We need a controller for our vacuum gauges: a mains-powered box that runs two remote heads, shows their pressures and switches pumps and valves. Pump-system builders want it in a standard 192 x 96 panel place (IEC 61554, cut-out 186 x 92 mm, sheet up to 3 mm), and labs want the same unit on a bench. We expect to make 1,500 a year. Aim for a factory cost under 180 euros, with no more than 15,000 euros of tooling.

Both heads use 7-pin DIN plugs (IEC 60130-9). One is a bare-filament Pirani. The other can be our Penning head, which makes its own high voltage from 24 V and returns 0 to 10 V. The cables are long and the signals small, so keep supply noise off them. Give us a 0 to 10 V recorder output on a 3.5 mm jack and four changeover contacts for 24 V valves at 1 A. It's sold worldwide, so nominal supplies from 100 to 240 V, through a standard C14 inlet. Leave a place at the back for a high-voltage card we may sell later.

It works in rooms from 0 to 40 °C, without a fan, at IP20. Touchable metal must be earthed within 0.1 ohm of the inlet's earth pin. People shove plugs in hard: allow 100 N on anything at the back. Keys need a clear click through thin gloves at under 5 N, and the front gets wiped with a damp cloth. Keep it under 3.5 kg and 260 mm front to back without cables. A technician should be able to swap a faulty section without soldering.

---

**What the brief comes down to**

Three things shape the layout: a 186 x 92 mm hole that the working parts must pass, a 100 N push on the rear connectors, and mains beside small signals in a box without a fan. 

**One case for bench and panel**

1. *A chassis that slides into a sleeve.* The usual answer is a closed box behind the bezel, held by jacking clamps. At the cut-out's limits such a box, 185 x 91.5 mm with 1 mm walls, leaves 183 x 89.5 mm inside, and needs clamps and seats for them. I make the chassis itself 185 x 91.5 mm and the case 192 x 96 mm, flush with the bezel. For a panel, the bare chassis goes through the hole, the case goes on from behind, and the same two M3 screws pinch the panel between case edge and bezel. Washers as thick as the panel go between the chassis's threaded bushes and the case's rear frame. The price is that the installer must take the case off.

2. *Screws that spring the chassis.* The threaded bushes stop 0.5 mm short of the case's rear frame, so tightening bends the outer rear panels back and keeps a clamp force of about 100 N (estimate, to be tested). Hanging in a panel, the unit needs 2.99 kg x 9.81 x 115 mm = 3.4 Nm, or about 70 N at half the case's height. A 100 N push on a plug exceeds the 30 N left and can lift the bezel off the panel, so the springing must be made stronger.

3. *Case in 1 mm steel.* An extruded sleeve would need its own die and 104 slots cut afterwards. Folded sheet needs neither. Case and floor contain about 143 cm³ of steel, 1.12 kg. At 1.5 mm they would add 0.56 kg and take the unit to 3.55 kg, over the limit.

**Four rear bays that take a hard push**

4. *Separate panels for mains, spare card, gauges and relays.* A single rear plate would tie all the wiring together and need replacing when the high-voltage card arrives. Four panels make modules that can be tested and swapped alone. Each drops a tongue into a slot in the tray.

5. *A rail and two rods at the panels' tops.* A panel held only at its foot would lean forward under a plug. A 10 x 6 mm rail joins all four. The outer panels' folded walls and two 205 mm rods to the tray's front wall share its load. The rods also carry part of the case screws' pull.

6. *Panels 2 mm thick.* The blank is the plainest beam: 100 N at mid-height over 80 mm gives 2,000 Nmm, and 34.5 x 2² / 6 = 23 mm³, so 87 MPa. 5052-H32 yields at about 160 MPa. At 1.5 mm it would see 155 MPa.

**Mains kept away from millivolts**

7. *A 50 Hz transformer.* A universal switching supply is lighter and needs no selector, but couples switching noise across its barrier into the head cables. The mass limit leaves room for a 700 g, 30 VA approved isolating transformer. A rotary selector puts two 100 V primaries in parallel or series and adds 0, 20 or 40 V: settings of 100, 120, 140, 200, 220 and 240 V.

8. *A folded screen beside the mains bay.* The mains panel's inner edge turns forward for 56 mm, between the mains board and the other modules. Inlet, switch and selector are soldered to one board on four 20 mm pillars, so there is no loose mains wiring between them.

9. *Earth by wire and by tooth.* The inlet's earth goes by separate wires to screws on the mains panel and the tray. Serrated washers bond the case, the other panels and the transformer's frame.

**Heads, contacts and heat**

10. *One gauge card for both heads.* It carries two sockets and the jack, with 24 V and an enable line for each channel, so a Penning head can use either socket. Two steel brackets hold it to its panel and earth its 0 V; a guide in the tray steadies its front end.

11. *Relay card on its panel's folded wall.* Four changeover relays need 12 terminals. At 5 mm pitch these make a 60 mm column, which fits upright.

12. *Air through the sides.* Each side has 52 slots of 10 x 2 mm in two low and two high rows, so 1,040 mm² lets air in and the same lets it out. The regulators' heat sink stands upright, with 5 mm gaps between its fins.

**A front that clicks and wipes clean**

13. *Snap domes under one film.* Separate push buttons would need caps and gaps round them. A 3.4 N dome plus about 1 N to flex the overlay over its free 18 mm gives 4.4 N. The 1 mm circuit and 1.2 mm backing plate stop the finger.

14. *Moulded bezel.* Milling would clear a pocket of 182 x 68 x 4.8 mm, about 59 cm³, from every piece. This is the one part that earns a mould. All its features pull straight, so the tool has no slides.

**Making**

- Case and floor, steel DC01: turret punch, fold, spot weld, powder coat. Slots stay clear of bends; threads are masked.
- Tray, galvanised steel: turret punch and fold, with formed card guides and a bridge for a cable tie.
- Panels and backing plate, aluminium 5052-H32, and card brackets, galvanised steel: laser, drill, and fold where needed. The feet of the outer panels have bend reliefs.
- Bezel, PC-ABS V0: two-plate mould, at least 1 degree of draft, rim and name band cored from behind.
- Rail, tie rods and heat sink: saw aluminium bar or extrusion, drill, tap.
- Keypad films, window pane and foam: steel-rule dies.
- Boards: etch, place, solder, test.
- Bought: transformer, display, domes, inlet, switch, selector, sockets, terminals, feet and fasteners.

**Assembly**

1. Press studs, nuts and standoffs into the sheet parts.
2. Build the keypad on its plate, bolt it through the bezel to the tray, and add the display.
3. Fit the main board with its heat sink, then the transformer.
4. Build the mains module, fit it and connect the earth.
5. Fit the relay and gauge modules, then the blank.
6. Screw the rods to the front wall, lay in the rail and fix all four panels.
7. Slide on the finished case and tighten two screws. Test earth and insulation.

**Check against the brief**

- Cut-out 186 x 92: met, chassis 185 x 91.5 mm, though with only 0.5 mm to spare in height. Panel up to 3 mm: met with washers; grip stays open until the springing is stronger, then to be tested.
- Under 260 mm deep: met, 235 mm over the switch paddle.
- Under 3.5 kg: met, 2.99 kg.
- Two heads, recorder output: provided; accuracy and supply noise to be tested.
- Four contacts, 24 V at 1 A: to be tested. The terminals are rated 10 A, but the relays are still to be chosen, with valve coils in mind.
- 100 to 240 V, C14: six settings. At 207 V on the 240 V setting the 24 V regulator has little headroom: ripple and voltage drops must be worked out against a peak of 29 V; to be tested. The user must set the voltage, and change the 250 mA fuse to 500 mA for 100 to 140 V.
- Place for a later card: met, a 34.5 mm wide bay, though the mains panel's foot takes some of its floor.
- 40 °C without a fan: to be tested; regulator junctions are estimated at 105 °C.
- IP20: met, slots 2 mm wide and a gap of 4 mm inside the rear frame, 7 mm with a 3 mm panel, against 12.5 mm allowed.
- Earth within 0.1 ohm: to be tested.
- 100 N at the back: to be tested. The blank is calculated at 87 MPa, but the upper card bracket reaches an estimated 125 MPa, a thin margin for plain steel. DX51D has no guaranteed yield strength, so the brackets need a grade that has one, such as S250GD.
- Keys under 5 N: met by calculation, 4.4 N; the click through gloves is to be tested. Wiping: one film covers the keys; the seal round the window is to be tested.
- Swap without soldering: met, the modules come out by plugs, screws and earth tags once case, rail and rods are off; for the transformer a cable tie must also be cut.
- Cost and tooling: not costed. The single mould, the rule dies and sheet parts that need only small forming tools serve both. Before release, parts and labour must be added up against 180 euros, and tools against 15,000.

design.py (build123d, millimetres) builds the pieces and their assembly, and ends with product, the parts list, where each made piece names the folder of its shop programs. Its other words: bodies: what moves as one, the first standing still; joins: how the copies of a body hold; joints: a tree, each at 0 in the pose drawn; after: joints that move first; holds_by: the pair that keeps a setting, or hand, or load; stops: copies that meet at the end of a range; cables: drawn only; order: each copy with the way it comes from, and how far; show: about six seconds of the product at work; along: threaded on before the wire is fixed; yearly: how many are made in a year; spec: the ratings, loads, sizes and flows of such a product; harnesses: wires and cables with their ends, holds and runs, cut to length. Part 1 of 2:

FILE: design.py
"""Vacuum gauge controller: a chassis with four rear bays that slides into a vented steel sleeve."""
from build123d import *


# Places are given from the bezel's face (y) and from the axis of the case (x, z).
STEEL, BEND_R, PCB = 1, 1.2, 1.6
ALU = 2  # rear panels; their bends take a radius of one thickness
M3_CLEAR, BOARD_HOLE, CLINCH_HOLE, STUD_HOLE, PIN_HOLE, PIN_L = 3.4, 3.2, 4.2, 3, 1.3, 3
M3_LOOSE = 4  # play for screws that meet across bends
PAN_HEADS = {2.5: (5, 2.1), 3: (5.6, 2.4), 3.5: (7, 2.6)}
WASHER_T, LOCK_T, M4_LOCK_T, EARTH_NUT_H, EARTH_TAG_T = 0.5, 0.6, 0.9, 2.8, 0.8

# Bezel and keypad; places on the keypad are from its middle
BEZEL_W, BEZEL_H, BEZEL_T, BEZEL_WALL, RIM_WALL, DRAFT = 192, 96, 7, 2, 1.7, 1
RECESS_W, RECESS_H, RECESS_DEPTH = 182, 68, 4.8
NAME_W, NAME_H, NAME_DEPTH, NAME_Z = 161, 13, 1, -36.5
RIB_T, RIB_L, RIB_PITCH, RIBS = 1.3, 24, 40, 5
PAD_W, PAD_H, PAD_R, PAD_Z = 180, 66, 1, 9
OVERLAY_T, RETAINER_T, SPACER_T, CIRCUIT_T, PLATE_T = 0.15, 0.25, 0.25, 1, 1.2
DOME_H = RETAINER_T + SPACER_T
WINDOW, WINDOW_W, WINDOW_H, WINDOW_R = (-27.5, 10), 91, 18, 2
PANE_W, PANE_H, PANE_T, PANE_MARGIN, LEDGE_MARGIN = 97.4, 24.4, DOME_H + CIRCUIT_T, 3.5, 1.5
KEYS = {"down": (36.5, 10), "up": (62.5, 10), "set": (36.5, -11.5), "calibrate": (62.5, -11.5)}
DOME_D, CROWN_D, DOME_T, DOME_SEAT, KEY_TRAVEL, AIR_WAY = 12, 3.4, 0.1, 12.4, 0.36, 3
KEY_SPAN = 18  # over it the overlay flexes alone, with 1 N at full travel
TAIL, TAIL_W, TAIL_H = (12, -20), 22, 13
STUDS = [(x, y) for x in (-72, 72) for y in (-28, 28)]
LCD_W, LCD_H, LCD_FRAME, LCD_VIEW, LCD_POST = 118, 36, (102, 26, 8.5), (94.5, 19), 10
HEADER_X, HEADER_H, HEADER_PITCH = -55, 9, 2.54
LCD_HOLES = [(x, y) for x in (-56.5, 56.5) for y in (-15.5, 15.5)]
LCD_POSTS = [(WINDOW[0] + x, WINDOW[1] + y) for x, y in LCD_HOLES]
PLATE_Y = RECESS_DEPTH - PLATE_T
CIRCUIT_Y = PLATE_Y - CIRCUIT_T
LCD_Y = PLATE_Y + LCD_POST

# Case, flush with the bezel. It is also the panel clamp: the bare chassis passes the 186 x 92 cut-out of IEC 61554,
# the case goes on from behind, and its two screws pinch a panel of up to 3 mm between its edge and the bezel's rim.
# Washers as thick as that panel then go between the bushes and the rear frame.
CASE_W, CASE_H, CASE_L = BEZEL_W, BEZEL_H, 223
LIP, FLOOR_W = 32, 186
SEAM = 0.2  # the rear frame is welded to sides and floor and dressed; the beads aren't drawn
VENT_L, VENT_W, VENT_PITCH, VENT_COUNT, VENT_Y, VENT_ROWS = 10, 2, 15, 13, 114.5, (40, 32, -24.5, -32.5)
OPENING_W, OPENING_H = 170, 75
FOAM_W, FOAM_H, FOAM_T, FOAM_R, FOAM_Z = 186, 8, 1, 0.5, 41.7
CASE_SCREWS = [(-88, 11.5), (88, 11.5)]  # they also earth the case, which slides off and has no wire
DIMPLE_D, DIMPLE_H, DIMPLE_Y, RUNNER_PLAY = 8, 3, (18, 202), 0.3  # cones in the floor lead the tray's runners to the middle
FOOT_H, FOOT_SEAT = 8, 2.2
FEET = [(x, y) for x in (-72, 72) for y in (35, 185)]  # from the case's front edge
MID = FOOT_H + CASE_H / 2
BACK_Y = BEZEL_T + CASE_L
FLOOR_Z = -CASE_H / 2 + 2 * STEEL

# Tray and rear panels
TRAY_W, DECK, CHASSIS_W, CHASSIS_TOP, PANEL_Y = 182, -38, 185, 45.5, 225
RAMP_L, RAMP_H, TOE_H = 12, 4, 5  # ends of the runners: ramps find the case's mouth, toes stand on a cut-out's edge
DIMPLES = [(side * (TRAY_W / 2 - STEEL - RUNNER_PLAY - DIMPLE_H - DIMPLE_D / 2), y) for side in (-1, 1) for y in DIMPLE_Y]
BRIDGE, BRIDGE_L, BRIDGE_W, BRIDGE_H = (-33, 177), 14, 4, 2.5  # for the tie round the mains leads
FLANGE, FLANGE_L, FLANGE_HOLE, WALL_HOLES = 22, 30, 15, (6, 24)  # feet of the outer panels
BAY_W, GAUGE_X, BLANK_X = 34.5, 33.5, -1.5
TONGUE_W, TONGUE_L, TONGUE_PLAY = 20, 2, 0.4  # all four panels stand in slots of the tray
MAINS_TONGUE, RELAY_TONGUE = -70, 70
RELAY_X, MAINS_X = 51.5, -19.5
RELAY_WALL, MAINS_WALL = 76, 56
BUSH_D, BUSH_HOLE = 9, 4.5
DRAW = 0.5  # the bushes stand short of the rear frame: the case's screws spring the outer panels back with 100 N
RAIL_L, RAIL_W, RAIL_H, RAIL_Z = 170, 10, 6, 41  # it ties the panels' tops and takes the push on plugs
ROD_X, ROD_FLATS, ROD_TAP, ROD_DRILL = 80, 6, 9, 11  # two rods carry the pull of the case's screws to the front
RODS, ROD_L = [(-ROD_X, RAIL_Z), (ROD_X, RAIL_Z)], PANEL_Y - ALU - RAIL_W - BEZEL_T - STEEL
MAINS_TIES, RELAY_TIES = (-ROD_X, -31), (62, ROD_X)
RAIL_SCREWS = [(x, RAIL_Z) for x in (*MAINS_TIES, BLANK_X, GAUGE_X, *RELAY_TIES)]

# Relay module; places on a card are from the middle of its rear edge
RELAY_L, RELAY_H, RELAY_POST = 74, 68, 10
WAYS, WAY_PITCH, TERMINAL_H, TERMINAL_Z, ENTRY_Z, CLAMP_Z, CLAMP_SEAT = 12, 5, 14.5, 2, 3.8, 11, -3.5
TERMINAL_PINS = [(-10, (k - (WAYS - 1) / 2) * WAY_PITCH) for k in range(WAYS)]
RELAY_HOLES = [(-21, -30), (-21, 30), (-69, -22), (-69, 22)]
CARD_Y = PANEL_Y - ALU
RELAY_CARD_X = RELAY_X + RELAY_POST

# Gauge module
GAUGE_L, GAUGE_H = 90, 71
CARD_X, DIN_AXIS, DIN_D, DIN_HOLE, DIN_Z = 45.5, 10, 15.5, 16.2, (-5, 15.5)
JACK_AXIS, JACK_HOLE, JACK_Z = 4, 7.5, -21.5
DIN_PINS = [(13 - 3.5 * (k % 2), 2.5 * (k - 3)) for k in range(7)]
DIN_LEGS = [(2.5, -5), (2.5, 5)]  # of the screen contact; they also hold the socket's nose down
JACK_PINS = [(12.5, 0), *((x, y) for x in (2.5, 10) for y in (-3.8, 3.8))]  # the tip, then the shell's four legs
RIVET_Z, RIVET_OFF, RIVET_HOLE = (-31.5, 31.5), 5.5, 2.5
BRACKET_W, BRACKET_T, BRACKET_HOLE = 8, 1.5, 8
GUIDE, GUIDE_L, GUIDE_GAP, GUIDE_H = (CARD_X + PCB / 2, 143), 16, 2.2, 5

# Mains module
INLET, INLET_FLANGE, INLET_FACE, INLET_CUT = (-60, -19.5), (34, 30.5), (31.5, 27.5), (31, 27)
INLET_PINS, EARTH_PIN, EARTH_TAB = [(-3.5, -7), (-3.5, 7)], -7.5, 10  # IEC 60320 C14
SELECTOR, SELECTOR_D, DIAL_D, SLOT_ANGLE = (-61, 20), 30, 24.5, 25
BARREL_D, BARREL_KEY, BARREL_PLAY = 26, (14, 3), 0.2
SELECTOR_PINS = [(p.position.X, p.position.Y) for p in PolarLocations(9, 7)]
SWITCH, SWITCH_CUT, PIVOT_Y, THROW = (-33, -17.5), (8, 12), PANEL_Y - 3.3, 26
SWITCH_PINS = [(x, y) for x in (-3, 3) for y in (3, -3)]
UPPER_PILLARS, LOWER_PILLARS = [(-26.5, 32.5), (-77, 32.5)], [(-81, -17.5), (-33, -33)]
PILLARS, PILLAR_L = UPPER_PILLARS + LOWER_PILLARS, 20
BODY_PLAY = 0.5  # inlet, selector and switch are so much shorter than the pillars
EARTH, EARTH_HOLE = (-75.5, 0), 3.8
TRAY_EARTH = (-76, 160)
TAG_SEAT = WASHER_T + EARTH_NUT_H
MAINS_BOARD, MAINS_W, MAINS_H = (-54, 0), 63, 74
EARTH_NOTCH = [(-15, 6), (-15, -21), (-2, -21), (-2, -12), (6, -4), (6, 6)]  # passes a nut driver and the earth wire
MAINS_Y = CARD_Y - PILLAR_L

# Main board and heat sink
MAIN_W, MAIN_L, MAIN_Y, MAIN_POST = 160, 64, 66, 8
MAIN_HOLES = [(x, y) for x in (-75, 0, 75) for y in (-27.5, 27.5)]
SINK_X, SINK_W, SINK_H, SINK_BASE, FIN_L, FIN_T, FIN_PITCH, FINS = -60, 42, 60, 6, 15, 2, 7, 6
SINK_HOLES = [(SINK_X - 4, y) for y in (-10.5, 10.5)]
REGULATOR_Y, TAB_BACK, TAB_T, TAB_HOLE_Z, LEG_PITCH = (-7, 7), 3, 2.7, 17, 2.54  # TO-220FP, with an insulated tab
MAIN_Z = DECK - STEEL + MAIN_POST
MAIN_TOP = MAIN_Z + PCB

# Transformer: EI 66 core, 30 VA, in a channel frame with feet
CORE_X, CORE_Y, LIMB, STACK = -38, 132, 11, 23
CORE_W, CORE_H, COIL_L = 6 * LIMB, 5 * LIMB, STACK + 2 * LIMB
FRAME_L, FRAME_PITCH, FRAME_LIP, FRAME_STUD = 94, 81, 4, 4
FRAME_HOLES = [(-FRAME_PITCH / 2, 0), (FRAME_PITCH / 2, 0)]
PRIMARY_Z, SECONDARY_Z = DECK + 15, DECK + 36  # where the leads come out

# Nets of the plugs, from pin 1 on
KEY_NETS = ["GND", *(f"KEY_{key.upper()}" for key in KEYS)]
GAUGE_NETS = ["GND", "+24V", "+15V", "SDA", "SCL", "ENABLE_A", "ENABLE_B", "PWM"]
RELAY_NETS = ["+24V", "RELAY_1", "RELAY_2", "RELAY_3", "RELAY_4", "GND"]
PRIMARY_NETS = ["N_SW", "A_100", "B_0", "B_100", "B_120", "B_140"]

# Turns that point a piece's z axis the named way
UP, DOWN, FRONT, REAR, RIGHT, LEFT = (0, 0, 0), (180, 0, 0), (90, 0, 0), (-90, 0, 0), (90, 90, 0), (90, -90, 0)
ON, UNDER = (Align.CENTER, Align.CENTER, Align.MIN), (Align.CENTER, Align.CENTER, Align.MAX)


def point(x, y, z):
    return [x, y, MID + z]


def at(x, y, z, turn=UP):
    return Location(point(x, y, z), turn)


def on_pad(place, y, turn=FRONT):
    return at(place[0], y, PAD_Z + place[1], turn)


def on_panel(place, y, turn=REAR):
    return at(place[0], y, place[1], turn)


def on_mains_board(place, pins=((0, 0),)):
    return [(place[0] - MAINS_BOARD[0] + x, MAINS_BOARD[1] - place[1] + y) for x, y in pins]


def wall_holes(x, depth):
    return [(x + FLANGE_HOLE, y - depth) for y in WALL_HOLES]


PANEL_FIXINGS = [(x, PANEL_Y + y) for x, y in wall_holes(MAINS_X, MAINS_WALL) + wall_holes(RELAY_X, RELAY_WALL)]
FRAME_FIXINGS = [(CORE_X + x, CORE_Y + y) for x, y in FRAME_HOLES]


def folded(plane, corners, thickness, length):
    """Sheet folded along the corners of its middle line."""
    with BuildPart() as sheet:
        with BuildSketch(plane):
            with BuildLine():
                FilletPolyline(*corners, radius=max(BEND_R, thickness) + thickness / 2)
            trace(line_width=thickness)
        extrude(amount=length, dir=plane.z_dir)
    return sheet.part


def make_case():
    x, z, bend = (CASE_W - STEEL) / 2, (CASE_H - STEEL) / 2, BEND_R + STEEL
    section = [(LIP - x, -z), (-x, -z), (-x, z), (x, z), (x, -z), (x - LIP, -z)]
    with BuildPart() as case:
        add(folded(Plane.XZ, section, STEEL, STEEL + SEAM - CASE_L))
        with Locations((0, CASE_L, CASE_H / 2)):
            Box(CASE_W, 2 * bend, 2 * bend, mode=Mode.SUBTRACT)
        fold = [(CASE_L - 5, z), (CASE_L - STEEL / 2, z), (CASE_L - STEEL / 2, z - 5)]
        add(folded(Plane.YZ.offset(bend - CASE_W / 2), fold, STEEL, CASE_W - 2 * bend))
        with BuildSketch(Plane.XZ.offset(-CASE_L)) as frame:
            with Locations((0, -bend / 2)):
                Rectangle(CASE_W, CASE_H - bend)
            fillet(frame.vertices().group_by(Axis.Y)[0], bend)
            Rectangle(OPENING_W, OPENING_H, mode=Mode.SUBTRACT)
            with Locations(CASE_SCREWS):
                Circle(M3_LOOSE / 2, mode=Mode.SUBTRACT)
        extrude(amount=STEEL)
        with BuildSketch(Plane.YZ):  # vents, alike on the right side
            with Locations([(VENT_Y, row) for row in VENT_ROWS]), GridLocations(VENT_PITCH, 0, VENT_COUNT, 1):
                Rectangle(VENT_L, VENT_W)
        extrude(amount=CASE_W, both=True, mode=Mode.SUBTRACT)
        with Locations([(*foot, -z) for foot in FEET]):
            Cylinder(M3_CLEAR / 2, STEEL, mode=Mode.SUBTRACT)
    return case.part


def make_case_floor():  # spot welded on the lips of the case
    with BuildPart() as floor:
        Box(FLOOR_W, CASE_L - STEEL, STEEL, align=(Align.CENTER, Align.MIN, Align.MIN))
        with Locations(FEET):
            Hole(CLINCH_HOLE / 2)
        for z, mode in ((STEEL, Mode.ADD), (0, Mode.SUBTRACT)):
            with Locations([(*dimple, z) for dimple in DIMPLES]):
                Cone(DIMPLE_D / 2 + DIMPLE_H, DIMPLE_D / 2, DIMPLE_H, align=ON, mode=mode)
    return floor.part


def make_foam_strip():
    with BuildPart() as strip:
        with BuildSketch():
            RectangleRounded(FOAM_W, FOAM_H, FOAM_R)
        extrude(amount=FOAM_T)
    return strip.part


def front_openings():
    """Room for the display, its posts, the keypad's plug and the studs."""
    with BuildSketch() as openings:
        with Locations((0, PAD_Z)):
            with Locations(WINDOW):
                Rectangle(LCD_FRAME[0] + 1, LCD_FRAME[1] + 1)
            with Locations(TAIL):
                Rectangle(TAIL_W, TAIL_H)
            with Locations(LCD_POSTS):
                Circle(2.5)
            with Locations(STUDS):
                Circle(M3_LOOSE / 2)
    return openings.sketch


def make_bezel():
    with BuildPart() as hollow:  # the rim and the name band are cored from behind
        with BuildSketch():
            RectangleRounded(BEZEL_W - 2 * RIM_WALL, BEZEL_H - 2 * RIM_WALL, 0.8)
        extrude(amount=BEZEL_T - BEZEL_WALL, taper=DRAFT)
        fillet(hollow.edges().group_by(Axis.Z)[-1], 0.5)
        with BuildSketch(Plane.XY.offset(BEZEL_T)):
            with Locations((0, PAD_Z)):
                RectangleRounded(RECESS_W + 2 * RIM_WALL, RECESS_H + 2 * RIM_WALL, 2)
            with Locations((0, NAME_Z)), GridLocations(RIB_PITCH, 0, RIBS, 1):
                Rectangle(RIB_T, RIB_L)  # ribs
        extrude(amount=-BEZEL_T, taper=DRAFT, mode=Mode.SUBTRACT)
        with BuildSketch(Plane.XY.offset(BEZEL_T - BEZEL_WALL)):
            with Locations((0, NAME_Z)):
                RectangleRounded(NAME_W + 2 * BEZEL_WALL, NAME_H + 2 * BEZEL_WALL, 2)
        extrude(amount=-NAME_DEPTH, taper=30, mode=Mode.SUBTRACT)
    with BuildPart() as bezel:
        with BuildSketch():
            RectangleRounded(BEZEL_W, BEZEL_H, 1.5)
        extrude(amount=BEZEL_T, taper=DRAFT)
        chamfer(bezel.edges().group_by(Axis.Z)[-1], 1)
        with BuildSketch(Plane.XY.offset(BEZEL_T)):
            with Locations((0, PAD_Z)):
                RectangleRounded(RECESS_W, RECESS_H, 1)
        extrude(amount=-RECESS_DEPTH, taper=3 * DRAFT, mode=Mode.SUBTRACT)
        with BuildSketch(Plane.XY.offset(BEZEL_T)):
            with Locations((0, NAME_Z)):
                RectangleRounded(NAME_W, NAME_H, 0.5)
        extrude(amount=-NAME_DEPTH, taper=3 * DRAFT, mode=Mode.SUBTRACT)
        add(hollow.part, mode=Mode.SUBTRACT)
        extrude(front_openings(), amount=BEZEL_T, taper=DRAFT, mode=Mode.SUBTRACT)
    return bezel.part


def keypad_layer(thickness, margin=None):
    """A layer of the keypad, its window larger than the overlay's by the margin. A nest registers the layers by their outline."""
    with BuildPart() as layer:
        with BuildSketch():
            RectangleRounded(PAD_W, PAD_H, PAD_R)
            if margin is not None:
                with Locations(WINDOW):
                    RectangleRounded(WINDOW_W + 2 * margin, WINDOW_H + 2 * margin, WINDOW_R, mode=Mode.SUBTRACT)
        extrude(amount=thickness)
    return layer.part


def make_overlay():  # its window is cut out instead of being left unprinted
    return keypad_layer(OVERLAY_T, 0)


def make_keypad_spacer():
    with BuildPart() as spacer:
        add(keypad_layer(SPACER_T, PANE_MARGIN))
        with Locations(*KEYS.values()):
            Hole(KEY_SPAN / 2)
    return spacer.part


def make_window_pane():  # it lies on a ledge of the backing plate and keeps fingers off the display's glass
    with BuildPart() as pane:
        with BuildSketch():
            RectangleRounded(PANE_W, PANE_H, WINDOW_R)
        extrude(amount=PANE_T)
    return pane.part


def make_dome_retainer():  # it lies on the circuit and locates the domes by their rims
    with BuildPart() as retainer:
        add(keypad_layer(RETAINER_T, PANE_MARGIN))
        with Locations(*KEYS.values()):
            Hole(DOME_SEAT / 2)
        for upper, lower in (("down", "set"), ("up", "calibrate")):  # air from a pressed key goes to its neighbour
            with Locations(KEYS[lower]):
                Box(AIR_WAY, KEYS[upper][1] - KEYS[lower][1], RETAINER_T, align=(Align.CENTER, Align.MIN, Align.MIN), mode=Mode.SUBTRACT)
    return retainer.part


def make_keypad_circuit():
    return keypad_layer(CIRCUIT_T, PANE_MARGIN)


def make_backing_plate():
    with BuildPart() as plate:
        add(keypad_layer(PLATE_T, LEDGE_MARGIN))
        with Locations(TAIL):
            Box(TAIL_W, TAIL_H, PLATE_T, align=ON, mode=Mode.SUBTRACT)
        with Locations(LCD_POSTS):
            Hole(CLINCH_HOLE / 2)
        with Locations(STUDS):
            Hole(STUD_HOLE / 2)
    return plate.part


def make_tray():  # origin: the deck's top, under the bezel's face
    x, z, bend = (TRAY_W - STEEL) / 2, -STEEL / 2, BEND_R + STEEL
    start, end, runner, wall = BEZEL_T + 6, BACK_Y - 1.5, FLOOR_Z - DECK, BEZEL_T + STEEL / 2
    with BuildPart() as tray:
        add(folded(Plane.XZ.offset(-start), [(-x, runner), (-x, z), (x, z), (x, runner)], STEEL, start - end))
        add(folded(Plane.YZ.offset(bend - TRAY_W / 2), [(start, z), (wall, z), (wall, 5)], STEEL, TRAY_W - 2 * bend))
        with Locations((-x, BEZEL_T, runner), (x, BEZEL_T, runner)):
            Box(STEEL, start - BEZEL_T, TOE_H, align=(Align.CENTER, Align.MIN, Align.MIN))
        with BuildSketch(Plane.YZ):
            Polygon((end - RAMP_L, runner), (end, runner), (end, runner + RAMP_H), align=None)
        extrude(amount=TRAY_W, both=True, mode=Mode.SUBTRACT)
        with BuildSketch(Plane.XZ.offset(-BEZEL_T)):
            with Locations((0, 4)):
                Rectangle(CHASSIS_W, CHASSIS_TOP - DECK - 4, align=(Align.CENTER, Align.MIN))
            add(Pos(0, -DECK) * front_openings(), mode=Mode.SUBTRACT)
            with Locations((0, -DECK)), Locations(RODS):
                Circle(STUD_HOLE / 2, mode=Mode.SUBTRACT)
        extrude(amount=-STEEL)
        with Locations(PANEL_FIXINGS):
            Hole(M3_LOOSE / 2)
        with Locations(FRAME_FIXINGS):
            Hole(FRAME_STUD / 2)
        with Locations(TRAY_EARTH):
            Hole(EARTH_HOLE / 2)
        with Locations([(bay, PANEL_Y - ALU / 2) for bay in (MAINS_TONGUE, BLANK_X, GAUGE_X, RELAY_TONGUE)]):
            Box(TONGUE_W + TONGUE_PLAY, ALU + TONGUE_PLAY, STEEL, align=UNDER, mode=Mode.SUBTRACT)
        with Locations((0, MAIN_Y)), Locations(MAIN_HOLES):
            Hole(CLINCH_HOLE / 2)
        with Locations((*GUIDE, -STEEL)):  # two lanced lips guide the gauge card
            with GridLocations(GUIDE_GAP + GUIDE_H + 1.5 * STEEL, 0, 2, 1):
                Box(GUIDE_H + STEEL / 2, GUIDE_L, STEEL, align=ON, mode=Mode.SUBTRACT)
            with GridLocations(GUIDE_GAP + STEEL, 0, 2, 1):
                Box(STEEL, GUIDE_L, GUIDE_H + STEEL, align=ON)
        for level, mode in ((0, Mode.ADD), (-STEEL, Mode.SUBTRACT)):
            with BuildSketch(Plane.YZ.offset(BRIDGE[0])), Locations((BRIDGE[1], level)):
                Trapezoid(BRIDGE_L, BRIDGE_H, 45, align=(Align.CENTER, Align.MIN))
            extrude(amount=BRIDGE_W / 2, both=True, mode=mode)
    return tray.part


def bay_panel(x):
    """A narrow rear panel with a tongue below and a screw above."""
    with BuildPart() as panel:
        with BuildSketch(Plane.XZ):
            with Locations((x, DECK)):
                Rectangle(BAY_W, CHASSIS_TOP - DECK, align=(Align.CENTER, Align.MIN))
                Rectangle(TONGUE_W, TONGUE_L, align=(Align.CENTER, Align.MAX))
            with Locations((x, RAIL_Z)):
                Circle(M3_LOOSE / 2, mode=Mode.SUBTRACT)
        extrude(amount=ALU)
    return panel.part


def outer_panel(x, depth, ties, tongue):
    """A rear panel whose inner edge, at x, folds forward into a screen with a foot."""
    side = 1 if x > 0 else -1
    wall, edge, foot = x + side * ALU / 2, side * CHASSIS_W / 2, DECK + ALU / 2
    with BuildPart() as panel:
        add(folded(Plane.XY.offset(DECK), [(edge, -ALU / 2), (wall, -ALU / 2), (wall, -depth)], ALU, CHASSIS_TOP - DECK))
        with Locations((wall, FLANGE_L / 2 - depth, DECK)):
            Box(ALU, FLANGE_L + 4, 5, align=ON, mode=Mode.SUBTRACT)  # bend relief
        add(folded(Plane.XZ.offset(depth), [(wall, 0), (wall, foot), (x + FLANGE, foot)], ALU, -FLANGE_L))
        with Locations((tongue, -ALU / 2, DECK)):
            Box(TONGUE_W, ALU, TONGUE_L, align=UNDER)
        with Locations(wall_holes(x, depth)):
            Hole(CLINCH_HOLE / 2)
        with Locations(Plane.XZ), Locations(CASE_SCREWS[x > 0]):
            Hole(BUSH_HOLE / 2)
        with Locations(Plane.XZ), Locations([(tie, RAIL_Z) for tie in ties]):
            Hole(M3_LOOSE / 2)
        with Locations((x, 0, RAIL_Z - RAIL_H / 2 - 1)):  # the rail passes over the screen
            Box(5 * ALU, 2 * (ALU + RAIL_W + 1), 2 * RAIL_H, align=ON, mode=Mode.SUBTRACT)
    return panel.part


def make_rail():
    with BuildPart() as rail:
        Box(RAIL_L, RAIL_W, RAIL_H)
        with Locations(Plane.XZ), Locations([(x, 0) for x, _ in RAIL_SCREWS[1:-1]]):
            Hole(1.5)
        with Locations(Plane.XZ), Locations([(x, 0) for x, _ in RODS]):
            Hole(M3_CLEAR / 2)
    return rail.part


def make_tie_rod():
    with BuildPart() as rod:
        with BuildSketch():
            RegularPolygon(ROD_FLATS / 2, 6, major_radius=False)
        extrude(amount=ROD_L)
        with Locations(Location((0, 0, 0), DOWN), (0, 0, ROD_L)):
            CounterBoreHole(1.25, 1.5, ROD_TAP, ROD_DRILL)
    return rod.part


def make_blank_panel():  # closes the bay of an optional high-voltage card
    return bay_panel(BLANK_X)


def make_gauge_panel():
    with BuildPart() as panel:
        add(bay_panel(GAUGE_X))
        with BuildSketch(Plane.XZ):
            with Locations([(CARD_X - DIN_AXIS, z) for z in DIN_Z]):
                Circle(DIN_HOLE / 2)
            with Locations((CARD_X - JACK_AXIS, JACK_Z)):
                Circle(JACK_HOLE / 2)
            with Locations([(CARD_X - RIVET_OFF, z) for z in RIVET_Z]):
                Circle(RIVET_HOLE / 2)
        extrude(amount=ALU, mode=Mode.SUBTRACT)
    return panel.part


def make_relay_panel():
    with BuildPart() as panel:
        add(outer_panel(RELAY_X, RELAY_WALL, RELAY_TIES, RELAY_TONGUE))
        with BuildSketch(Plane.XZ):
            with Locations((RELAY_CARD_X + PCB + TERMINAL_H / 2, TERMINAL_Z)):
                Rectangle(TERMINAL_H + 1.2, WAYS * WAY_PITCH + 1.2)
        extrude(amount=ALU, mode=Mode.SUBTRACT)
        with BuildSketch(Plane.YZ.offset(RELAY_X)):
            with Locations((-ALU, TERMINAL_Z)), Locations(RELAY_HOLES):
                Circle(CLINCH_HOLE / 2)
        extrude(amount=ALU, mode=Mode.SUBTRACT)
    return panel.part


def selector_barrel(play=0):
    """Its key keeps the index on top and takes the coin's torque."""
    with BuildSketch() as barrel:
        Circle(BARREL_D / 2 + play)
        Rectangle(BARREL_KEY[0] + play, BARREL_KEY[1] + 2 * play, align=(Align.MIN, Align.CENTER))
    return barrel.sketch


def make_mains_panel():
    with BuildPart() as panel:
        add(outer_panel(MAINS_X, MAINS_WALL, MAINS_TIES, MAINS_TONGUE))
        with BuildSketch(Plane.XZ):
            with Locations(INLET):
                RectangleRounded(*INLET_CUT, 1)
            with Locations(SWITCH):
                Rectangle(*SWITCH_CUT)
            add(Pos(SELECTOR) * selector_barrel(BARREL_PLAY))
            with Locations(PILLARS):
                Circle(M3_CLEAR / 2)
            with Locations(EARTH):
                Circle(EARTH_HOLE / 2)
        extrude(amount=ALU, mode=Mode.SUBTRACT)
    return panel.part


def make_card_bracket():  # it also earths the card's 0 V and the sockets' screens
    middle = BRACKET_T / 2
    with BuildPart() as bracket:
        add(folded(Plane.XZ.offset(-BRACKET_W / 2), [(13, middle), (middle, middle), (middle, 10.5)], BRACKET_T, BRACKET_W))
        with Locations((BRACKET_HOLE, 0)):
            Hole(M3_CLEAR / 2)
        with Locations(Plane.YZ), Locations((0, RIVET_OFF)):
            Hole(RIVET_HOLE / 2)
    return bracket.part


def bare_board(width, length, middle, screws, pins):
    with BuildPart() as board:
        with BuildSketch():
            with Locations((middle, 0)):
                RectangleRounded(width, length, 1)
        extrude(amount=PCB)
        with Locations(screws):
            Hole(BOARD_HOLE / 2)
        with Locations(pins):
            Hole(PIN_HOLE / 2)
    return board.part


def make_main_board():
    legs = [(SINK_X + TAB_BACK, y + k * LEG_PITCH) for y in REGULATOR_Y for k in (-1, 0, 1)]
    return bare_board(MAIN_W, MAIN_L, 0, MAIN_HOLES + SINK_HOLES, legs)


def make_relay_card():
    return bare_board(RELAY_L, RELAY_H, -RELAY_L / 2, RELAY_HOLES, TERMINAL_PINS)


def make_gauge_card():
    pins = [(x, z + y) for z in DIN_Z for x, y in DIN_PINS + DIN_LEGS] + [(x, JACK_Z + y) for x, y in JACK_PINS]
    return bare_board(GAUGE_L, GAUGE_H, GAUGE_L / 2, [(BRACKET_HOLE, z) for z in RIVET_Z], pins)


def make_mains_board():
    pins = on_mains_board(INLET, INLET_PINS) + on_mains_board(SELECTOR, SELECTOR_PINS) + on_mains_board(SWITCH, SWITCH_PINS)
    with BuildPart() as board:
        add(bare_board(MAINS_W, MAINS_H, 0, [on_mains_board(p)[0] for p in PILLARS], pins))
        with Locations(on_mains_board(INLET, [(EARTH_PIN, 0)])):
            Hole(3)  # the earth tab passes clear of the board
        with BuildSketch() as notch:
            Polygon(*on_mains_board(EARTH, EARTH_NOTCH), align=None)
            fillet(notch.vertices(), 3)
        extrude(amount=PCB, mode=Mode.SUBTRACT)
    return board.part


def make_heat_sink():
    with BuildPart() as sink:
        with BuildSketch() as section:
            Rectangle(SINK_BASE, SINK_W, align=(Align.MAX, Align.CENTER))
            with GridLocations(0, FIN_PITCH, 1, FINS):
                Rectangle(SINK_BASE + FIN_L, FIN_T, align=(Align.MAX, Align.CENTER))
            fillet(section.vertices(), 0.6)
        extrude(amount=SINK_H)
        with Locations(Plane.YZ), Locations([(y, TAB_HOLE_Z) for y in REGULATOR_Y]):
            Hole(1.5)
        with Locations([(x - SINK_X, y) for x, y in SINK_HOLES]):
            Cylinder(1.5, 6, align=ON, mode=Mode.SUBTRACT)
            Cylinder(1.25, 8, align=ON, mode=Mode.SUBTRACT)
    return sink.part


# Bought parts

def make_transformer_core():  # welded laminations
    with BuildPart() as core:
        Box(CORE_W, STACK, CORE_H, align=ON)
        with Locations((0, 0, LIMB)), GridLocations(3 * LIMB, 0, 2, 1):
            Box(LIMB, STACK, 3 * LIMB, align=ON, mode=Mode.SUBTRACT)
    return core.part


def make_transformer_coil():  # the shroud round the two-chamber bobbin, its windings and the thermal fuse
    with BuildPart() as coil:
        with BuildSketch(Plane.XY.offset(LIMB)):
            RectangleRounded(4 * LIMB, COIL_L, 3)
            Rectangle(2 * LIMB, STACK, mode=Mode.SUBTRACT)
        extrude(amount=3 * LIMB)
    return coil.part


def make_transformer_frame():  # crimped on the core, which it earths
    x, z, foot = (CORE_W + STEEL) / 2, CORE_H + STEEL, STEEL / 2
    with BuildPart() as frame:
        add(folded(Plane.XZ.offset(-STACK / 2), [(FRAME_L / 2, foot), (x, foot), (x, LIMB)], STEEL, STACK))
        mirror(about=Plane.YZ)
        with Locations((0, 0, z)):
            Box(CORE_W + 2 * STEEL, STACK + 2 * STEEL, z - FRAME_LIP, align=UNDER)
        fillet(frame.edges().group_by(Axis.Z)[-1], STEEL)
        Box(CORE_W, STACK, CORE_H, align=ON, mode=Mode.SUBTRACT)
        Box(CORE_W - 2 * FRAME_LIP, COIL_L, CORE_H - FRAME_LIP, align=ON, mode=Mode.SUBTRACT)
        with Locations(FRAME_HOLES):
            Hole(4.5 / 2)
    return frame.part


def snap_dome(keep):  # drawn as its standing rim and its moving crown
    r = DOME_D / 2
    with BuildPart() as dome:
        with BuildSketch(Plane.XZ):
            with BuildLine():
                top = TangentArc((0, DOME_H), (r, DOME_T), tangent=(1, 0))
                under = TangentArc((0, DOME_H - DOME_T), (r, 0), tangent=(1, 0))
                Line(top @ 0, under @ 0)
                Line(top @ 1, under @ 1)
            make_face()
        revolve(axis=Axis.Z)
        Cylinder(CROWN_D / 2, 4 * DOME_H, mode=keep)
    return dome.part


def make_snap_dome():
    return snap_dome(Mode.SUBTRACT)


def make_dome_crown():
    return snap_dome(Mode.INTERSECT)


def make_lcd_board():
    with BuildPart() as board:
        Box(LCD_W, LCD_H, PCB, align=UNDER)
        with Locations(LCD_HOLES):
            Hole(1.4)
        with Locations((HEADER_X, 0, -PCB)):  # 16 pins for a ribbon socket, IEC 60603-13
            Box(2 * HEADER_PITCH, 8 * HEADER_PITCH, 2.5, align=UNDER)
            with GridLocations(HEADER_PITCH, HEADER_PITCH, 2, 8):
                Box(0.64, 0.64, HEADER_H, align=UNDER)
    return board.part


def make_lcd_frame():
    with BuildPart() as frame:
        Box(*LCD_FRAME, align=ON)
        Box(*LCD_VIEW, LCD_FRAME[2], align=ON, mode=Mode.SUBTRACT)
        add(make_lcd_screen(), mode=Mode.SUBTRACT)
    return frame.part


def make_lcd_screen():
    with BuildPart() as screen:
        Box(LCD_FRAME[0] - 1, LCD_FRAME[1] - 1, LCD_FRAME[2] - 0.5, align=ON)
    return screen.part


def make_relay_terminals():  # on its card, with the panel's inside at x = 0
    face = Plane.YZ.offset(ALU + 0.5)
    with BuildPart() as block:
        with BuildSketch(face):
            Rectangle(WAYS * WAY_PITCH, TERMINAL_H, align=(Align.CENTER, Align.MIN))
        extrude(amount=-17)
        with Locations(face):
            with GridLocations(WAY_PITCH, 0, WAYS, 1):
                with Locations((0, ENTRY_Z)):
                    Box(2.8, 4.2, 9, align=UNDER, mode=Mode.SUBTRACT)  # wire entry
                with Locations((0, CLAMP_Z)):
                    CounterBoreHole(1.25, 2, face.origin.X - CLAMP_SEAT, 14)  # clamp screw
            with GridLocations(WAY_PITCH, 0, WAYS - 1, 1):
                Box(0.2, 2 * TERMINAL_H, 0.3, align=UNDER, mode=Mode.SUBTRACT)
        with BuildSketch(face), Locations((0, ENTRY_Z)), GridLocations(WAY_PITCH, 0, WAYS, 1):
            Rectangle(4.4, 6.6)
        extrude(amount=-1.5, taper=25, mode=Mode.SUBTRACT)  # its funnel
        with Locations(TERMINAL_PINS):
            Cylinder(0.5, PIN_L, align=UNDER)
    return block.part


def make_terminal_screw():
    with BuildPart() as screw:
        Cylinder(1.8, 4, align=ON)
        Cylinder(1.25, 6, align=UNDER)
        with Locations((0, 0, 4)):
            Box(3.6, 0.6, 0.8, align=UNDER, mode=Mode.SUBTRACT)
    return screw.part


def make_head_socket():  # IEC 60130-9: seven contacts at 45 degrees on a 7 mm circle
    face = Plane((-ALU - 0.5, 0, DIN_AXIS), x_dir=(0, 0, 1), z_dir=(-1, 0, 0))
    with BuildPart() as socket:
        Box(15, 19, 19, align=(Align.MIN, Align.CENTER, Align.MIN))
        with Locations(face):
            Cylinder(DIN_D / 2, ALU + 1, align=UNDER)
        with BuildSketch(face):
            Circle(6.8)
            Circle(5.8, mode=Mode.SUBTRACT)
            with Locations((5.5, 0)):
                Rectangle(2, 2.6)  # keyway
            with Locations((-6.8, 0)):
                Rectangle(1, 2.6)  # screen contact
            with PolarLocations(3.5, 7, 45, 315):
                Circle(0.75)
                with Locations((0.5, 0)):
                    Rectangle(2.4, 0.6)
        extrude(amount=-9, mode=Mode.SUBTRACT)
        with Locations(DIN_PINS + DIN_LEGS):
            Cylinder(0.5, PIN_L, align=UNDER)
    return socket.part


def make_recorder_jack():  # for a 3.5 mm plug, IEC 60603-11
    with BuildPart() as jack:
        Box(14, 9, 2 * JACK_AXIS, align=(Align.MIN, Align.CENTER, Align.MIN))
        with Locations(Plane.YZ.offset(-ALU - 1)), Locations((0, JACK_AXIS)):
            Cylinder(3, ALU + 2, align=ON)
            Cylinder(1.8, 15, align=ON, mode=Mode.SUBTRACT)
        chamfer(jack.edges().group_by(Axis.X)[0], 0.3)
        with Locations(JACK_PINS):
            Cylinder(0.5, PIN_L, align=UNDER)
    return jack.part


def barbs(hole, width):
    """Two catches that snap behind the panel."""
    with BuildPart() as pair:
        with BuildSketch(Plane.YZ):
            Polygon((hole / 2 - 0.5, -ALU), (hole / 2 - 0.5, -ALU - 7), (hole / 2 + 0.6, -ALU), align=None)
            mirror(about=Plane.YZ)
        extrude(amount=width / 2, both=True)
    return pair.part


def make_mains_inlet():  # IEC 60320 C14 with a drawer for a 5 x 20 fuse
    depth, face = ALU + PILLAR_L - BODY_PLAY, Plane.XY.offset(3.5)
    with BuildPart() as inlet:
        for outline, high in ((INLET_FLANGE, 2), (INLET_FACE, face.origin.Z)):
            with BuildSketch():
                RectangleRounded(*outline, 2)
            extrude(amount=high)
            fillet(inlet.edges().group_by(Axis.Z)[-1], 0.6)
        with BuildSketch():
            RectangleRounded(INLET_CUT[0] - 0.3, INLET_CUT[1] - 0.3, 1.5)
        extrude(amount=-depth)
        add(barbs(INLET_CUT[1], 8))
        with BuildSketch(face) as mouth:
            with Locations((EARTH_PIN + 2, 0)):
                Rectangle(16.6, 24.6)
            chamfer(mouth.vertices().group_by(Axis.X)[0], 5)
            fillet(mouth.vertices().group_by(Axis.X)[-1], 2.5)
        extrude(amount=-16.5, mode=Mode.SUBTRACT)
        with Locations(face.offset(-16.5)):
            with Locations(INLET_PINS):
                Box(4, 2, 12, align=ON)
            with Locations((EARTH_PIN, 0)):
                Box(4, 2, 15, align=ON)
        with BuildSketch(face):  # the fuse drawer's seam, its panel and the notch that levers it out
            with Locations((9, 0)):
                for seam, mode in ((0, Mode.ADD), (0.8, Mode.SUBTRACT)):
                    Rectangle(10 - seam, 24 - seam, mode=mode)
                    Rectangle(14, 9.5 - seam, mode=mode)
                Rectangle(5, 8)
                with GridLocations(2.4, 0, 2, 1):
                    Rectangle(2.1, 7.5, mode=Mode.SUBTRACT)
            with Locations((3.3, 0)):
                Rectangle(1.5, 6)
        extrude(amount=-0.8, mode=Mode.SUBTRACT)
        with Locations((0, 0, -depth)):
            with Locations(INLET_PINS):
                Cylinder(0.5, PIN_L + BODY_PLAY, align=UNDER)
            with Locations((EARTH_PIN, 0)):
                Box(4.8, 0.8, EARTH_TAB, align=UNDER)  # for a locking crimp receptacle, IEC 61210
    return inlet.part


def make_voltage_selector():
    depth = ALU + PILLAR_L - BODY_PLAY
    with BuildPart() as body:
        Cylinder(SELECTOR_D / 2, 2, align=ON)
        chamfer(body.edges().group_by(Axis.Z)[-1], 0.5)
        extrude(selector_barrel(), amount=-depth)
        add(barbs(BARREL_D + 2 * BARREL_PLAY, 4))
        Cylinder(DIAL_D / 2 + 0.2, 6, mode=Mode.SUBTRACT)
        with Locations((0, -SELECTOR_D / 2, 2)):
            Box(0.6, 6, 0.3, align=UNDER, mode=Mode.SUBTRACT)  # index tick
        with Locations((0, 0, -depth)), Locations(SELECTOR_PINS):
            Cylinder(0.5, PIN_L + BODY_PLAY, align=UNDER)
    return body.part


def make_selector_dial():
    with BuildPart() as dial:
        with Locations((0, 0, 2)):
            Cylinder(DIAL_D / 2, 5, align=UNDER)
            Box(13, 1.8, 2, rotation=(0, 0, SLOT_ANGLE), align=UNDER, mode=Mode.SUBTRACT)  # coin slot
    return dial.part


def make_mains_switch():  # origin: the paddle's pivot
    with BuildPart() as body:
        with Locations((0, 0, MAINS_Y - PIVOT_Y)):
            Box(11.5, 13, PILLAR_L - BODY_PLAY, align=ON)
            with Locations(SWITCH_PINS):
                Cylinder(0.5, PIN_L, align=UNDER)
        Cylinder(5.7, 7.6, rotation=(0, 90, 0), mode=Mode.SUBTRACT)
        Cylinder(0.85, 11.5, rotation=(0, 90, 0), mode=Mode.SUBTRACT)
    return body.part


def make_switch_paddle():
    with BuildPart() as paddle:
        with BuildSketch(Plane.YZ):
            Circle(5.5)
            Trapezoid(5.6, 13, 86, align=(Align.CENTER, Align.MIN))
            with Locations((0, 13)), GridLocations(1.1, 0, 3, 1):
                Circle(0.3, mode=Mode.SUBTRACT)  # grip
        extrude(amount=3.6, both=True)
        Cylinder(0.8, 11.5, rotation=(0, 90, 0))
    return paddle.part


def make_regulator():  # TO-220FP, the tab's back at x = 0
    with BuildPart() as regulator:
        with Locations((0, 0, 4)):
            Box(4.5, 10, 9, align=(Align.MIN, Align.CENTER, Align.MIN))
            Box(TAB_T, 10, 16, align=(Align.MIN, Align.CENTER, Align.MIN))
        with Locations(Plane.YZ), Locations((0, TAB_HOLE_Z)):
            Hole(1.6)
        with Locations((TAB_BACK, 0, -PIN_L)), GridLocations(0, LEG_PITCH, 1, 3):
            Box(0.5, 0.8, PIN_L + 4, align=ON)
    return regulator.part


def make_foot():
    with BuildPart() as foot:
        Cone(12.5 / 2, 15 / 2, FOOT_H, align=UNDER)
        fillet(foot.edges().group_by(Axis.Z)[0], 1)
        with Locations(Location((0, 0, -FOOT_H), DOWN)):
            CounterBoreHole(3.3 / 2, 6.8 / 2, FOOT_H - FOOT_SEAT)
        add(make_foot_washer(), mode=Mode.SUBTRACT)
    return foot.part


def make_foot_washer():  # moulded into the foot
    return make_round(3.3, (8.4, -FOOT_SEAT, 1 - FOOT_SEAT))


def make_rivet():  # as set, without the stump of its mandrel
    grip = ALU + BRACKET_T
    with BuildPart() as rivet:
        add(make_round(1.55, (5, 0, 1), (2.4, -grip, 0), (3.5, -grip - 2.4, -grip)))
        fillet(rivet.edges().group_by(Axis.Z)[-1].sort_by(SortBy.RADIUS)[-1], 0.8)
    return rivet.part


def make_screw(d, length):  # ISO 7045
    across, high = PAN_HEADS[d]
    with BuildPart() as screw:
        Cylinder(across / 2, high, align=ON)
        fillet(screw.edges().group_by(Axis.Z)[-1], high / 2)
        Cylinder(d / 2, length, align=UNDER)
        with BuildSketch(Plane.XZ, Plane.YZ):
            Polygon((-d / 2, high), (0, 0.5), (d / 2, high), align=None)
        extrude(amount=d / 8, both=True, mode=Mode.SUBTRACT)
    return screw.part


def make_hexagon(d, flats, high):  # nuts and pillars
    with BuildPart() as nut:
        with BuildSketch():
            RegularPolygon(flats / 2, 6, major_radius=False, rotation=30)
            Circle(d / 2, mode=Mode.SUBTRACT)
        extrude(amount=high)
    return nut.part


def make_round(bore, *steps):  # washers, bushes, rivets and pressed fasteners; a step is (diameter, from, to)
    with BuildPart() as piece:
        for d, start, end in steps:
            with Locations((0, 0, start)):
                Cylinder(d / 2, end - start, align=ON)
        if bore:
            Hole(bore / 2)
    return piece.part

if __name__ == "__main__":
    screw, long_screw, lcd_screw = make_screw(3, 6), make_screw(3, 8), make_screw(2.5, 6)
    nut, earth_nut, pillar = make_hexagon(3, 5.5, 2.4), make_hexagon(3.5, 6, EARTH_NUT_H), make_hexagon(3, 5.5, PILLAR_L)
    washer, lock_washer, earth_washer = make_round(3.2, (7, 0, WASHER_T)), make_round(3.1, (8, 0, LOCK_T)), make_round(3.7, (7, 0, WASHER_T))
    clinch_nut = make_round(3, (CLINCH_HOLE, -0.9, 0), (6.3, 0, 1.5))
    stud, lcd_post = make_round(0, (3, 0, 8)), make_round(2.5, (CLINCH_HOLE, 0, LCD_POST))
    main_post, relay_post = make_round(3, (CLINCH_HOLE, 0, MAIN_POST)), make_round(3, (CLINCH_HOLE, 0, RELAY_POST))
    bush = make_round(3, (BUSH_D, 0, BACK_Y - STEEL - DRAW - PANEL_Y), (BUSH_HOLE, -ALU, 0), (BUSH_HOLE + 1, -ALU - 0.5, -ALU))
    foot, dome, socket, regulator = make_foot(), make_snap_dome(), make_head_socket(), make_regulator()
    terminal_screw, rivet, earth_screw = make_terminal_screw(), make_rivet(), make_screw(3.5, 10)
    earth_seats = [seat * Pos(Z=z) for z in (0, TAG_SEAT + EARTH_TAG_T) for seat in (on_panel(EARTH, CARD_Y, FRONT), at(*TRAY_EARTH, DECK))]
    relay_top = at(RELAY_CARD_X + PCB, CARD_Y, TERMINAL_Z, RIGHT)
    assembly = Compound(children=[
        at(0, BEZEL_T, 0) * make_case(),  # Case-1
        at(0, BEZEL_T, FLOOR_Z - STEEL) * make_case_floor(),  # Case floor-1
        on_panel((0, FOAM_Z), BACK_Y) * make_foam_strip(),  # Foam strip-1
        *[at(x, BEZEL_T + y, FLOOR_Z) * clinch_nut for x, y in FEET],  # Floor nut
        *[at(x, BEZEL_T + y, -CASE_H / 2) * foot for x, y in FEET],  # Foot
        *[at(x, BEZEL_T + y, -CASE_H / 2) * make_foot_washer() for x, y in FEET],  # Foot washer
        *[at(x, BEZEL_T + y, -CASE_H / 2 - FOOT_SEAT, DOWN) * screw for x, y in FEET],  # Foot screw
        *[on_panel(p, BACK_Y) * lock_washer for p in CASE_SCREWS],  # Case washer
        *[on_panel(p, BACK_Y + LOCK_T) * make_screw(3, 10) for p in CASE_SCREWS],  # Case screw

        at(0, BEZEL_T, 0, FRONT) * make_bezel(),  # Bezel-1
        on_pad((0, 0), RECESS_DEPTH) * make_backing_plate(),  # Backing plate-1
        on_pad((0, 0), PLATE_Y) * make_keypad_circuit(),  # Keypad circuit-1
        on_pad((0, 0), CIRCUIT_Y) * make_dome_retainer(),  # Dome retainer-1
        on_pad(WINDOW, PLATE_Y) * make_window_pane(),  # Window pane-1
        *[on_pad(p, CIRCUIT_Y) * dome for p in KEYS.values()],  # Snap dome
        *[on_pad(p, CIRCUIT_Y) * make_dome_crown() for p in KEYS.values()],  # Dome crown
        on_pad((0, 0), CIRCUIT_Y - RETAINER_T) * make_keypad_spacer(),  # Keypad spacer-1
        on_pad((0, 0), CIRCUIT_Y - DOME_H) * make_overlay(),  # Overlay-1
        *[on_pad(p, PLATE_Y, REAR) * stud for p in STUDS],  # Stud
        *[on_pad(p, BEZEL_T + STEEL, REAR) * lock_washer for p in STUDS],  # Stud washer
        *[on_pad(p, BEZEL_T + STEEL + LOCK_T, REAR) * nut for p in STUDS],  # Stud nut
        *[on_pad(p, PLATE_Y, REAR) * lcd_post for p in LCD_POSTS],  # LCD standoff
        on_pad(WINDOW, LCD_Y) * make_lcd_board(),  # LCD board-1
        on_pad(WINDOW, LCD_Y) * make_lcd_frame(),  # LCD frame-1
        on_pad(WINDOW, LCD_Y) * make_lcd_screen(),  # LCD screen-1
        *[on_pad(p, LCD_Y + PCB, REAR) * lcd_screw for p in LCD_POSTS],  # LCD screw

        at(0, 0, DECK) * make_tray(),  # Tray-1
        *[at(x, y, DECK + ALU) * clinch_nut for x, y in PANEL_FIXINGS],  # Panel nut
        *[at(x, y, DECK - STEEL, DOWN) * lock_washer for x, y in PANEL_FIXINGS],  # Deck washer
        *[at(x, y, DECK - STEEL - LOCK_T, DOWN) * screw for x, y in PANEL_FIXINGS],  # Deck screw
        *[at(x, MAIN_Y + y, DECK - STEEL) * main_post for x, y in MAIN_HOLES],  # Tray standoff
        at(0, MAIN_Y, MAIN_Z) * make_main_board(),  # Main board-1
        *[at(x, MAIN_Y + y, MAIN_TOP) * screw for x, y in MAIN_HOLES],  # Board screw
        at(SINK_X, MAIN_Y, MAIN_TOP) * make_heat_sink(),  # Heat sink-1
        *[at(x, MAIN_Y + y, MAIN_Z, DOWN) * screw for x, y in SINK_HOLES],  # Sink screw
        at(SINK_X, MAIN_Y + REGULATOR_Y[0], MAIN_TOP) * regulator,  # Regulator 24 V-1
        at(SINK_X, MAIN_Y + REGULATOR_Y[1], MAIN_TOP) * regulator,  # Regulator 15 V-1
        *[at(SINK_X + TAB_T, MAIN_Y + y, MAIN_TOP + TAB_HOLE_Z, RIGHT) * long_screw for y in REGULATOR_Y],  # Tab screw

        at(CORE_X, CORE_Y, DECK) * make_transformer_core(),  # Transformer core-1
        at(CORE_X, CORE_Y, DECK) * make_transformer_coil(),  # Transformer coil-1
        at(CORE_X, CORE_Y, DECK) * make_transformer_frame(),  # Transformer frame-1
        *[at(x, y, DECK - STEEL) * make_round(0, (FRAME_STUD, 0, 10)) for x, y in FRAME_FIXINGS],  # Frame stud
        *[at(x, y, DECK + STEEL) * make_round(4.1, (10, 0, M4_LOCK_T)) for x, y in FRAME_FIXINGS],  # Frame washer
        *[at(x, y, DECK + STEEL + M4_LOCK_T) * make_hexagon(FRAME_STUD, 7, 3.2) for x, y in FRAME_FIXINGS],  # Frame nut

        at(0, PANEL_Y, 0) * make_mains_panel(),  # Mains panel-1
        *[on_panel(p, PANEL_Y) * bush for p in CASE_SCREWS],  # Rivet bush
        *[on_panel(p, MAINS_Y) * pillar for p in PILLARS],  # Pillar
        *[on_panel(p, PANEL_Y) * washer for p in UPPER_PILLARS],  # Panel washer
        *[on_panel(p, PANEL_Y + WASHER_T) * screw for p in UPPER_PILLARS],  # Panel screw
        *[on_panel(p, PANEL_Y) * screw for p in LOWER_PILLARS],  # Panel screw
        on_panel(MAINS_BOARD, MAINS_Y - PCB) * make_mains_board(),  # Mains board-1
        *[on_panel(p, MAINS_Y - PCB, FRONT) * screw for p in PILLARS],  # Pillar screw
        on_panel(INLET, PANEL_Y) * make_mains_inlet(),  # Mains inlet-1
        on_panel(SELECTOR, PANEL_Y) * make_voltage_selector(),  # Voltage selector-1
        on_panel(SELECTOR, PANEL_Y) * make_selector_dial(),  # Selector dial-1
        on_panel(SWITCH, PIVOT_Y) * make_mains_switch(),  # Mains switch-1
        on_panel(SWITCH, PIVOT_Y) * Rot(X=-THROW / 2) * make_switch_paddle(),  # Switch paddle-1
        on_panel(EARTH, PANEL_Y) * earth_screw,  # Earth screw-1
        at(*TRAY_EARTH, DECK - STEEL, DOWN) * earth_screw,  # Earth screw-2
        *[seat * earth_washer for seat in earth_seats],  # Earth washer
        *[seat * Pos(Z=WASHER_T) * earth_nut for seat in earth_seats],  # Earth nut

        at(0, PANEL_Y, 0) * make_blank_panel(),  # Blank panel-1
        at(0, PANEL_Y, 0) * make_gauge_panel(),  # Gauge panel-1
        at(CARD_X + PCB, CARD_Y, 0, LEFT) * make_gauge_card(),  # Gauge card-1
        *[at(CARD_X, CARD_Y, z, LEFT) * socket for z in DIN_Z],  # Head socket
        at(CARD_X, CARD_Y, JACK_Z, LEFT) * make_recorder_jack(),  # Recorder jack-1
        *[at(CARD_X, CARD_Y, z, LEFT) * make_card_bracket() for z in RIVET_Z],  # Card bracket
        *[on_panel((CARD_X - RIVET_OFF, z), PANEL_Y) * rivet for z in RIVET_Z],  # Rivet
        *[at(CARD_X + PCB, CARD_Y - BRACKET_HOLE, z, RIGHT) * long_screw for z in RIVET_Z],  # Bracket screw
        *[at(CARD_X - BRACKET_T, CARD_Y - BRACKET_HOLE, z, LEFT) * lock_washer for z in RIVET_Z],  # Bracket washer
        *[at(CARD_X - BRACKET_T - LOCK_T, CARD_Y - BRACKET_HOLE, z, LEFT) * nut for z in RIVET_Z],  # Bracket nut

        at(0, PANEL_Y, 0) * make_relay_panel(),  # Relay panel-1
        *[relay_top * Pos(x, y, -PCB - RELAY_POST) * relay_post for x, y in RELAY_HOLES],  # Card standoff
        relay_top * Pos(Z=-PCB) * make_relay_card(),  # Relay card-1
        *[relay_top * Pos(x, y) * screw for x, y in RELAY_HOLES],  # Card screw
        relay_top * make_relay_terminals(),  # Relay terminals-1
        *[relay_top * Location((CLAMP_SEAT, y, CLAMP_Z), RIGHT) * terminal_screw for _, y in TERMINAL_PINS],  # Terminal screw

        at(0, CARD_Y - RAIL_W / 2, RAIL_Z) * make_rail(),  # Rail-1
        *[on_panel(p, PANEL_Y) * lock_washer for p in RAIL_SCREWS],  # Rail washer
        *[on_panel(p, PANEL_Y + LOCK_T) * long_screw for p in RAIL_SCREWS[1:-1]],  # Rail screw
        *[on_panel(p, BEZEL_T) * stud for p in RODS],  # Rod stud
        *[on_panel(p, BEZEL_T + STEEL) * make_tie_rod() for p in RODS],  # Tie rod
        *[on_panel(p, PANEL_Y + LOCK_T) * make_screw(3, 20) for p in RODS],  # Rod screw
    ])


def copies(name, last, first=1):
    return [f"{name}-{k}" for k in range(first, last + 1)]


def put(names, way, travel=20):
    return {"put": [names] if isinstance(names, str) else names, "from": way, "travel": travel}


def fasten(use, way, last, first=1):
    return [put(copies(f"{use} {piece}", last, first), way) for piece in ("washer", "screw")]


def group(name, first, *steps):
    return {"group": name, "steps": [{"put": [first]}, *steps]}


def bought(name, material, finish, grams, **more):
    return {"bought": name, "material": material, "finish": finish, "grams": grams, **more}


def thread(male, d, pitch, start, end):
    return [{"male": male, "d": d, "pitch": pitch, "from": [0, 0, start], "to": [0, 0, end]}]


def loom(name, after, start, end, way, nets, size, amps, holds=(), **run):
    """Wires from pin to like pin."""
    colours = ("brown", "red", "orange", "yellow", "blue", "violet", "grey", "white")
    return {"name": name, "after": after, "ends": {"a": start, "b": end}, "holds": dict(holds), "runs": [{"via": ["a", *way, "b"], **run}],
            "wires": [[net, f"a.{k}", f"b.{k}", f"{size} {colour}", amps] for k, (net, colour) in enumerate(zip(nets, colours), 1)]}


def plug(board, ref, **more):
    return {"board": f"{board}-1", "ref": ref, **more}


def leads(z, side):
    return {"on": "Transformer coil-1", "by": "lead", "at": point(CORE_X, CORE_Y + side * COIL_L / 2, z),
            "out": [0, side, 0], "row": MINUS_X, "pitch": 3}


ABOVE, BELOW, AHEAD, BEHIND, PLUS_X, MINUS_X = [0, 0, 1], [0, 0, -1], [0, -1, 0], [0, 1, 0], [1, 0, 0], [-1, 0, 0]
MADE = {
    ("steel DC01", "#e2ded4 paint"): ["Case", "Case floor"],
    ("galvanised steel DX51D", "zinc steel"): ["Tray", "Card bracket"],
    ("aluminium 5052-H32", "aluminium"): ["Mains panel", "Blank panel", "Gauge panel", "Relay panel", "Backing plate"],
    ("aluminium 6063-T6", "aluminium"): ["Rail"],
    ("aluminium 6061-T6", "aluminium"): ["Tie rod"],
    ("aluminium 6063-T6", "black anodised aluminium"): ["Heat sink"],
    ("PC", "clear"): ["Window pane"],
    ("PC-ABS V0", "#25272c plastic"): ["Bezel"],
    ("polyester film", "#2b2c33 plastic"): ["Overlay"],
    ("polyester film", "clear"): ["Dome retainer", "Keypad spacer"],
    ("foam", "#7d6e52 plastic"): ["Foam strip"],
    ("FR4", "green"): ["Main board", "Gauge card", "Relay card", "Mains board"],
    ("FR4", "black"): ["Keypad circuit"],
}
STANDARD = {
    "ISO7045 M3x6": [f"{use} screw" for use in ("Foot", "Deck", "Board", "Sink", "Panel", "Pillar", "Card")],
    "ISO7045 M3x8": ["Rail screw", "Tab screw", "Bracket screw"], "ISO7045 M3x10": ["Case screw"], "ISO7045 M3x20": ["Rod screw"],
    "ISO7045 M2.5x6": ["LCD screw"], "ISO7089 M3": ["Panel washer"], "ISO4032 M3": ["Stud nut", "Bracket nut"], "ISO4032 M4": ["Frame nut"],
    "CLINCH M3": ["Floor nut", "Panel nut"], "STUD M3x8": ["Stud", "Rod stud"], "STUD M4x10": ["Frame stud"],
    "STANDOFF M2.5x10": ["LCD standoff"], "STANDOFF M3x8": ["Tray standoff"], "STANDOFF M3x10": ["Card standoff"],
}
REGULATORS = ["Regulator 24 V-1", "Regulator 15 V-1"]
LCD_UNIT = "character LCD module 24 x 2, 118 x 36, 5 V 0.4 W, with 2 x 8 pin header"
